Our data-centre customers lose servers when a C13 power cord is knocked or shaken out of its inlet.
We need a plug lock insert that fits between an ordinary cord and the inlet and keeps the plug in.

1. Volume: 1,000,000 a year.
2. Cords: the soft PVC nose is at most 23 x 15.8 mm, usually 23 x 15.5 mm, and 18 mm or longer. Its two upper corners are cut at 45 degrees with 5.8 mm legs. All corners are rounded to 4 mm.
3. Inlets: the C14 recess is 24.25 x 16.3 mm as standard and about 17 mm deep. Those in use run from 24.0 x 16.0 to 24.5 x 16.5 mm. Nothing may be added to the equipment.
4. Holding: a usual cord in a standard inlet must resist a straight pull of 50 N. Some plain cords let go at 10 N.
5. Handling: fitted, plugged and unplugged by hand, without tools, in every inlet of item 3. It must come out with the cord and never stay in a live inlet. Whatever the user pulls on must bear 100 N.
6. Connection: it fits only one way up, leaves the pins free and costs at most 1 mm of plug depth.
7. Room: it may reach at most 12 mm back over the cord's grip.
8. Environment: indoors, 250 V, 10 A, up to 70 °C at the pins; flame class UL 94 V-2 or better.
9. Colour: yellow, to mark a feed, and it must not rub off.
10. Maker: a plastics moulding shop. Walls under 0.6 mm need a first-shot trial there. Handwork is limited to sorting and bagging.

The designer's answer:

**How much gap there is to work with**

The standard recess less the largest nose leaves (16.3 − 15.8)/2 = 0.25 mm a side in height and (24.25 − 23)/2 = 0.625 mm in width. A usual nose, 15.5 mm high, leaves 0.4 mm in height. This gap makes the plug wobble, and it is also the only room for a lock.

The hold has to come from friction, since nothing may be added to the inlet. If the contacts give 10 N, the insert must add 40 N. At an assumed friction of 0.3 that takes 40/0.3 = 133 N of pressing force, summed over all faces. The load cases are this 50 N tug, a 100 N pull by the user, and plugging into the tightest inlet.

**Filling the gap**

| Option | At the brief's limits | Result |
|---|---|---|
| Wire bail over the plug | Needs eyes on the equipment | Ruled out by item 3 |
| Two loose shims on the flats | Leave 0.625 mm a side in width, so the plug still rocks; either can stay behind in the inlet | Rejected |
| Closed sleeve, even 0.6 mm wall | On the flats it is 0.35 mm a side too thick round the largest nose; on the sides it is 0.025 mm too thin to touch | Rejected |
| Closed sleeve, thinner wall with ribs | In the standard recess it presses on every face, mostly along narrow lines; in the widest, the side ribs stay 0.05 mm a side clear | Chosen |

**A wall between two limits**

The gap wants a thin wall and the melt wants a thick one. From a gate on one side, the melt runs about 34 mm round half the section and 18.5 mm along it, 52.5 mm at most. That is 175 wall thicknesses at 0.3 mm and 117 at 0.45 mm. I want to stay well under 150, so the wall is 0.45 mm. It grows to 0.55 mm on the slants and in the corners, which carries more melt round the section.

On the flats, the bare wall is then 0.05 mm a side thicker than the gap round a usual nose, and 0.2 mm round the largest. The soft PVC has to take this up.

Draft is 0.5 degrees inside and out. Over 18.5 mm that uses 0.16 mm a side; 1 degree would use 0.32 mm, most of the gap.

**Getting it into the recess**

Over the last 0.6 mm the wall tapers to a 0.2 mm rim. Round the largest nose the rim is 15.8 + 0.4 = 16.2 mm high. The top rib's bevelled end adds 0.05 mm, so it enters the 16.3 mm recess.

**Seven ribs that wedge**

- One flat rib, 2 mm wide and 0.1 mm high, runs along the middle of the narrow flat to the leading rim.
- Two ribs of the same width and height lie under the wide flat, 6.2 mm either side of centre, clear of the lower pull tab.
- Two on the slants are 1.5 mm wide and 0.3 mm high. They push the nose down onto the wide flat.
- Two on the sides are 1.5 mm wide and 0.25 mm high. They centre the nose.

Round a usual nose, the ribs on the flats stand at most 0.45 + 0.1 − 0.4 = 0.15 mm a side over the standard gap. The side ribs stand at most 0.45 + 0.25 − 0.625 = 0.075 mm over.

All but the top rib are round-backed and lose most of their height in the last 3.6 mm before the tapered nose. They rise at under 6 degrees to the axis. Friction of 0.3 holds up to 17 degrees, so the wedge does not push itself out.

**Gripping the cord's nose**

The bore is 23.1 x 15.8 mm at the mouth and narrows to 22.8 x 15.5 mm at the rim. A lead-in gives another 0.15 mm a side over the first 0.5 mm. It stops short of the tabs, so their roots keep the full wall.

Two pads, 1.4 mm wide on top, lie on the bore's floor. They stay level while the floor rises with the draft, so they support the nose where the bore is still wide. They start 4.4 mm in, about 0.11 mm high, and vanish 17.2 mm in.

The 45 degree slants key the sleeve. Each cuts 5.8/√2 = 4.1 mm off its corner, where the 4 mm radius of the nose's lower corners removes only 1.7 mm. Upside down, the nose does not go in.

The sleeve is 18.5 mm long and open at the front. On the shortest nose it stands 0.5 mm ahead.

**Taking it out again**

A flange on the rear rim is the simple grip, but with a recess 17 mm deep only 1.5 mm of sleeve stays outside, too little to pinch. Two tabs therefore run 10.2 mm back over the grip. They are 9 mm wide at the root and 0.45 mm thick. The upper flares 0.4 mm outward and the lower 1 mm, as a funnel for the nose and a lip for a finger.

Each tab can bend another 8 degrees to lie on the grip, 1.4 mm at its tip. Spread evenly over its length, that strains the surface by 0.225 x 2 x 1.4/10.2² = 0.6%.

The user pinches both tabs onto the grip and pulls. At 50 N each, pinched at mid-length, the tension is 50/(8.47 x 0.45) = 13 MPa. One tab alone would see 26 MPa.

**Material and mould**

| Piece | Material | Process | What it asks of the shape |
|---|---|---|---|
| Insert, 1 off, 0.8 g | PA6, unfilled, V-2 grade, yellow in the melt | Injection moulding, multi-cavity hardened mould | Draft along the sleeve; ribs that fall toward the leading end; pads that fade before the rim |

Polypropylene burns too readily without additives, and glass-filled nylon is too brittle for a wall that must bend. Colour in the melt can't rub off.

The mould opens along the sleeve and parts at the rear rim. The top rib ends in a 0.1 mm step at the upper tab's root, which would trap the cavity steel, so a slide forms that tab's outer face. The gate sits on the end of one side rib at the mouth, where its scar stays outside the inlet. A stripper pushes the piece off the core.

Nothing is bought in.

**From mould to rack**

1. Mould, strip off the core, remove the runner, sort and bag.
2. On site, line up the slants with the tabs toward the cable, and push the sleeve onto the nose up to the shoulder. Close the catch on the grip, once the sleeve has one.
3. Push cord and sleeve into the inlet together, leaving the tabs outside.

**Check against the brief**

1. Volume: suits a multi-cavity mould; output to be confirmed in the trial.
2. Cords: to be tested with the largest nose. It enters the mouth, with 0.05 mm a side in width and none in height, and the lead-in helps it start. The bore then narrows to 15.5 mm in height, so nose and sleeve must give by 0.3 mm. Noses smaller than the usual size may sit loose until plugged in.
3. Inlets: nothing is added to the equipment. In the standard recess the rim enters round every nose. In the 16.0 mm recess it enters round a usual nose (15.95 mm) but not freely round the largest (16.25 mm): missed for that pair, and for any other whose recess is less than 0.4 + 0.05 = 0.45 mm higher than the nose. The gap shrinks to (16.0 − 15.8)/2 = 0.1 mm a side, so the buyer is asked whether these pairs may be left out.
4. Holding 50 N: to be tested. I estimate 55 to 105 N, contacts included. The loosest inlets may give only 20 to 35 N; taller ribs would make the tight ones worse.
5. Handling: no tools. Coming out with the cord is missed: it relies on the user pinching the tabs, and a pull on the cord alone may leave the sleeve in a live inlet. The sleeve therefore needs a moulded catch, closed by hand on the cord's grip, that holds harder than the inlet does. Its form is to be worked out within item 7's 12 mm, and may cost another slide. The brief doesn't give the grip's shape, so the catch's hold is to be tested on the cords in use. Plugging and unplugging by hand in the tightest inlets are missed, with the tests still to come: the estimate there is 145 N or more each way, above the 100 N pull, mainly from the bare wall. The sleeve may also take some set there and hold less later. The bare wall on the flats must be cut away, clear of ribs and pads, in slots open at the leading rim so that the mould still draws. The ribs must be reset with it until the estimates are below 100 N here and still above 50 N in the standard inlet; whether both can be had, and whether the sleeve still fills, has to be worked out. A rigid nose of the largest size won't go home. The 100 N pull is to be tested: tension is low, but the lower tab's curl puts the pull 0.27 mm off its root. That would add 50 x 0.27/(9 x 0.45²/6) = 44 MPa of bending if the tab were not pinched against the grip. With 50/(9 x 0.45) = 12 MPa of tension that makes 56 MPa, above the 40 to 50 MPa at which moist PA6 yields, and a finger pulling on this tab alone would double it. The lower tab therefore needs less curl and a thicker root before that test.
6. Connection: one way up and pins free, both met. Once pushed home, it costs 0.5 mm of depth at most; whether it goes home in the tightest inlets is to be tested with item 5.
7. Room: met as drawn, 10.2 mm of the 12 mm allowed.
8. Environment: 250 V and 10 A don't load the sleeve, which is all nylon and lies outside the nose, clear of the pins; V-2 is to be certified on the yellow grade; loss of grip at 70 °C is to be tested.
9. Colour: met.
10. Maker: the 0.45 mm wall is under the shop's 0.6 mm, so the first-shot trial is needed. It must show full filling and that the single gate doesn't push the core aside. Handwork stays at sorting and bagging only if the runner is taken off by machine.

**Still able to stay behind in the inlet**

The model that follows has neither the catch, nor the cut-away flats, nor the lower tab's flatter curl and thicker root. All of these hold up its release, and so does the buyer's answer on noses too high for the tightest recesses.

design.py (build123d, millimetres) builds the pieces and their assembly, and ends with product, the parts list, where each made piece names the folder of its shop programs. Its other words: bodies: what moves as one, the first standing still; order: each copy with the way it comes from, and how far; show: about six seconds of the product at work; stands: false if it is held, hung or bolted down; mounted: what a wall, door or bench holds; limbs: a latch, tab or flap that bends as part of its piece; yearly: how many are made in a year; spec: the ratings, loads, sizes and flows of such a product; tools: tool points with their payload.

FILE: design.py
"""Plug-lock insert: a thin nylon sleeve that wedges a C13 cord connector in a C14 inlet."""
from math import atan, degrees, radians, sqrt, tan

from build123d import *


# Sleeve: it lies between the IEC 60320 C13 boss, 23 x 15.8 and 18 or more long, and the C14 recess, 24.25 x 16.3
BOSS_W, BOSS_H = 23, 15.8
BORE_W, BORE_H = BOSS_W + 0.1, BOSS_H  # at the mouth; the draft makes it snug on a usual boss, which is 15.5 high
LENGTH = 18.5
LEAD_L, LEAD = 0.5, 0.15  # lead-in at the mouth: length, and play a side; over the tabs' width their flare leads in
SLANT, CORNER_R = 5.8, 4  # legs of the two 45 degree corners that key it; radius of all six corners
WALL = 0.45
SWELL = 0.1  # more wall on the slants and in the corners, where the recess leaves room
DRAFT = 0.5
NOSE_L, RIM = 0.6, 0.2  # the wall tapers to a rim of 23.2 x 15.9, which enters the recess round the largest boss too

# Wedge ribs: the top one stands to the leading rim, the others are round-backed and fade into the wall at full width.
# Round the largest boss those on the flats stand 0.3 a side over the recess at most, which the soft PVC of the boss takes up
RIB_W, FLAT_RIB_W = 1.5, 2
SLANT_RIB_H, SIDE_RIB_H = 0.3, 0.25
FLAT_RIB_H = 0.1
RIB_FLANK, RIB_NOSE = 55, 0.05  # the top rib's flanks in degrees, and the bevel at its leading end
RIB_ROOT = 0.02  # how deep a rib's foot lies in the wall
FADE = ((0, 1), (0.8, 0.85), (0.92, 0.55), (1, 0.1))  # share of the way to the nose, share of the height
SIDE_RIB_Z = -1.8
FLOOR_RIB_X = 6.2  # under the wide flat they fade like the others

# Pads on the bore's floor: level, so that they take up its draft under the boss
PAD_X, PAD_W, PAD_START, PAD_RAMP = 4.2, 1.8, 4.4, 50
PAD_H = 0.15  # over the floor at the mouth; they fade into it before the leading rim

# Pull tabs: the lower one curls outward, as a funnel for the boss and a lip for a finger
TAB_L, TAB_W = 10.2, 9
TAB_R, TAB_ROOT_R = 2, 0.2
TAB_TAPER = 3  # degrees, each edge inward
UPPER_CURL, LOWER_CURL = 0.4, 1  # how far each tip stands out
TAB_FLEX = 8  # degrees that a tab bends further out to lie on the connector's grip
PULL = 100  # newtons that draw a usual wedged cord out, shared by the tabs

HALF_W, HALF_H = BORE_W / 2 + WALL, BORE_H / 2 + WALL
BODY_L = LENGTH - NOSE_L
AXIS_Z = HALF_H + LOWER_CURL
TAB_Z = HALF_H - WALL / 2
SLOPE = tan(radians(DRAFT))
NOSE_SLOPE = (WALL - RIM) / NOSE_L


def across(y):
    """The plane across the sleeve, y from its mouth."""
    return Plane.XZ.offset(-y)


def outline(grow=0, swell=0):
    """The bore's C13 outline, grown all round, and by `swell` more at its corners."""
    w, h = BORE_W / 2 + grow, BORE_H / 2 + grow
    slant = SLANT + 2 * grow - (grow + swell) * sqrt(2)
    with BuildSketch() as shape:
        Polygon((-w, -h), (w, -h), (w, h - slant), (w - slant, h), (slant - w, h), (-w, h - slant), align=None)
        fillet(shape.vertices().sort_by(Axis.Y)[2:], CORNER_R + grow)
        fillet(shape.vertices().sort_by(Axis.Y)[:2], CORNER_R + grow - swell / (sqrt(2) - 1))
    return shape.sketch


def on_wall(at, facing, y):
    """The plane of a rib's section, y behind the point `at` of the mouth, on the face that looks `facing` degrees from straight up."""
    fall = y * SLOPE + max(y - BODY_L, 0) * NOSE_SLOPE
    return across(y) * Location(at, -facing) * Pos(0, -fall - RIB_ROOT)


def round_rib(at, facing, height, width=RIB_W):
    with BuildPart() as rib:
        for way, share in FADE:
            with BuildSketch(on_wall(at, facing, way * BODY_L)):
                with BuildLine():
                    ThreePointArc((-width / 2, 0), (0, share * height + RIB_ROOT), (width / 2, 0))
                    Line((-width / 2, 0), (width / 2, 0))
                make_face()
        loft(ruled=True)
    return rib.part


def tab(curl, thickness=WALL):
    """A tab on top of the sleeve, from its inner face up."""
    with BuildPart() as tongue:
        with BuildSketch(Plane.YZ * Pos(0, BORE_H / 2)):
            with BuildLine():
                for z in (0, thickness):
                    TangentArc((0, z), (-TAB_L, z + curl), tangent=(-1, SLOPE))
                Line((0, 0), (0, thickness))
                Line((-TAB_L, curl), (-TAB_L, curl + thickness))
            make_face()
        extrude(amount=TAB_W, both=True)
        with BuildSketch() as plan:
            Trapezoid(TAB_W, TAB_L, 90 - TAB_TAPER, rotation=180, align=(Align.CENTER, Align.MIN))
            Rectangle(BORE_W, WALL, align=(Align.CENTER, Align.MIN))  # the rim that it blends into
            fillet(plan.vertices().sort_by_distance((0, 0, 0))[:2], TAB_ROOT_R)
            fillet(plan.vertices().sort_by(Axis.Y)[:2], TAB_R)
        extrude(amount=BORE_H + thickness, mode=Mode.INTERSECT)
    return tongue.part


def make_insert():
    with BuildPart() as insert:
        # Sleeve, with its tapered nose
        with BuildSketch(across(0)):
            add(outline(WALL, SWELL))
        extrude(amount=-BODY_L, taper=DRAFT)
        extrude(insert.faces().sort_by(Axis.Y)[-1], amount=NOSE_L, taper=degrees(atan(SLOPE + NOSE_SLOPE)))

        # Top rib: at full height as far as its short nose on the leading rim
        for y, bevel in ((0, 0), (BODY_L, 0), (LENGTH - RIB_NOSE, 0), (LENGTH, RIB_NOSE)):
            with BuildSketch(on_wall((0, HALF_H), 0, y)):
                Trapezoid(FLAT_RIB_W, FLAT_RIB_H + RIB_ROOT - bevel, RIB_FLANK, align=(Align.CENTER, Align.MIN))
        loft(ruled=True)

        # Round ribs: a pair each on the slants, the sides and the wide flat
        inset = SLANT / 2 - (WALL + SWELL) / sqrt(2)
        for side in (-1, 1):
            add(round_rib((side * (BORE_W / 2 - inset), BORE_H / 2 - inset), side * 45, SLANT_RIB_H))
            add(round_rib((side * HALF_W, SIDE_RIB_Z), side * 90, SIDE_RIB_H))
            add(round_rib((side * FLOOR_RIB_X, -HALF_H), 180, FLAT_RIB_H, FLAT_RIB_W))

        # Bore, and a lead-in that leaves the tabs' roots their full wall
        with BuildSketch(across(0)):
            add(outline())
        extrude(amount=-LENGTH, taper=DRAFT, mode=Mode.SUBTRACT)
        with BuildSketch(across(0)):
            add(outline(LEAD))
            Rectangle(TAB_W + 2 * TAB_ROOT_R, 2 * HALF_H, mode=Mode.SUBTRACT)
        extrude(amount=-2 * LEAD_L, taper=degrees(atan(SLOPE + LEAD / LEAD_L)), mode=Mode.SUBTRACT)

        # Pads
        with BuildSketch(Plane.XY.offset(-BORE_H / 2)):
            with Locations((-PAD_X, PAD_START), (PAD_X, PAD_START)):
                Rectangle(PAD_W, BODY_L - PAD_START, align=(Align.CENTER, Align.MIN))
        extrude(amount=PAD_H, taper=PAD_RAMP)

        # Tabs
        add(tab(UPPER_CURL))
        mirror(tab(LOWER_CURL), Plane.XY)
    return insert.part


def tab_limb(name, up):
    """A tab bends outward about its root."""
    heights = sorted((up * (BORE_H / 2 - 1), up * (AXIS_Z + 1)))
    return {"name": name, "of": "Insert-1", "box": [[-TAB_W, -TAB_L - 1, heights[0]], [TAB_W, -WALL, heights[1]]],
            "at": [0, -WALL, AXIS_Z + up * TAB_Z], "axis": [-up, 0, 0], "range": [0, TAB_FLEX]}


if __name__ == "__main__":
    insert = make_insert()
    assembly = Compound(children=[
        Location((0, 0, AXIS_Z)) * insert,  # Insert-1
    ])

product = {
    "name": "C13 plug-lock insert",
    "yearly": 1000000,
    "pieces": {"Insert": {"folder": "insert", "material": "PA6", "finish": "#f9bd3e plastic"}},
    "bodies": {"sleeve": ["Insert-1"]},
    "limbs": [tab_limb("upper tab", 1), tab_limb("lower tab", -1)],
    "order": [{"put": ["Insert-1"]}],
    "show": [{"move": {"upper tab": TAB_FLEX, "lower tab": TAB_FLEX}, "seconds": 3},
             {"move": {"upper tab": 0, "lower tab": 0}, "seconds": 3}],
    # In use it is wedged between a cord's boss and an inlet, not fastened to a wall
    "stands": False,
    "mounted": ["Insert-1"],
    "spec": {
        "size": [29.0, 23.9, 16.8],
        "grams": 0.8,
        # It lies between a C13 and a C14 and is neither; friction alone holds it, so it has no release
        "swap": {"pull": [0, -1, 0], "grip": "Insert-1", "tools": False},
        "loads": [{"on": "Insert-1", "newtons": PULL / 2, "way": [0, -1, 0], "at": [0, -TAB_L / 2, AXIS_Z + up * TAB_Z]} for up in (-1, 1)],
    },
}
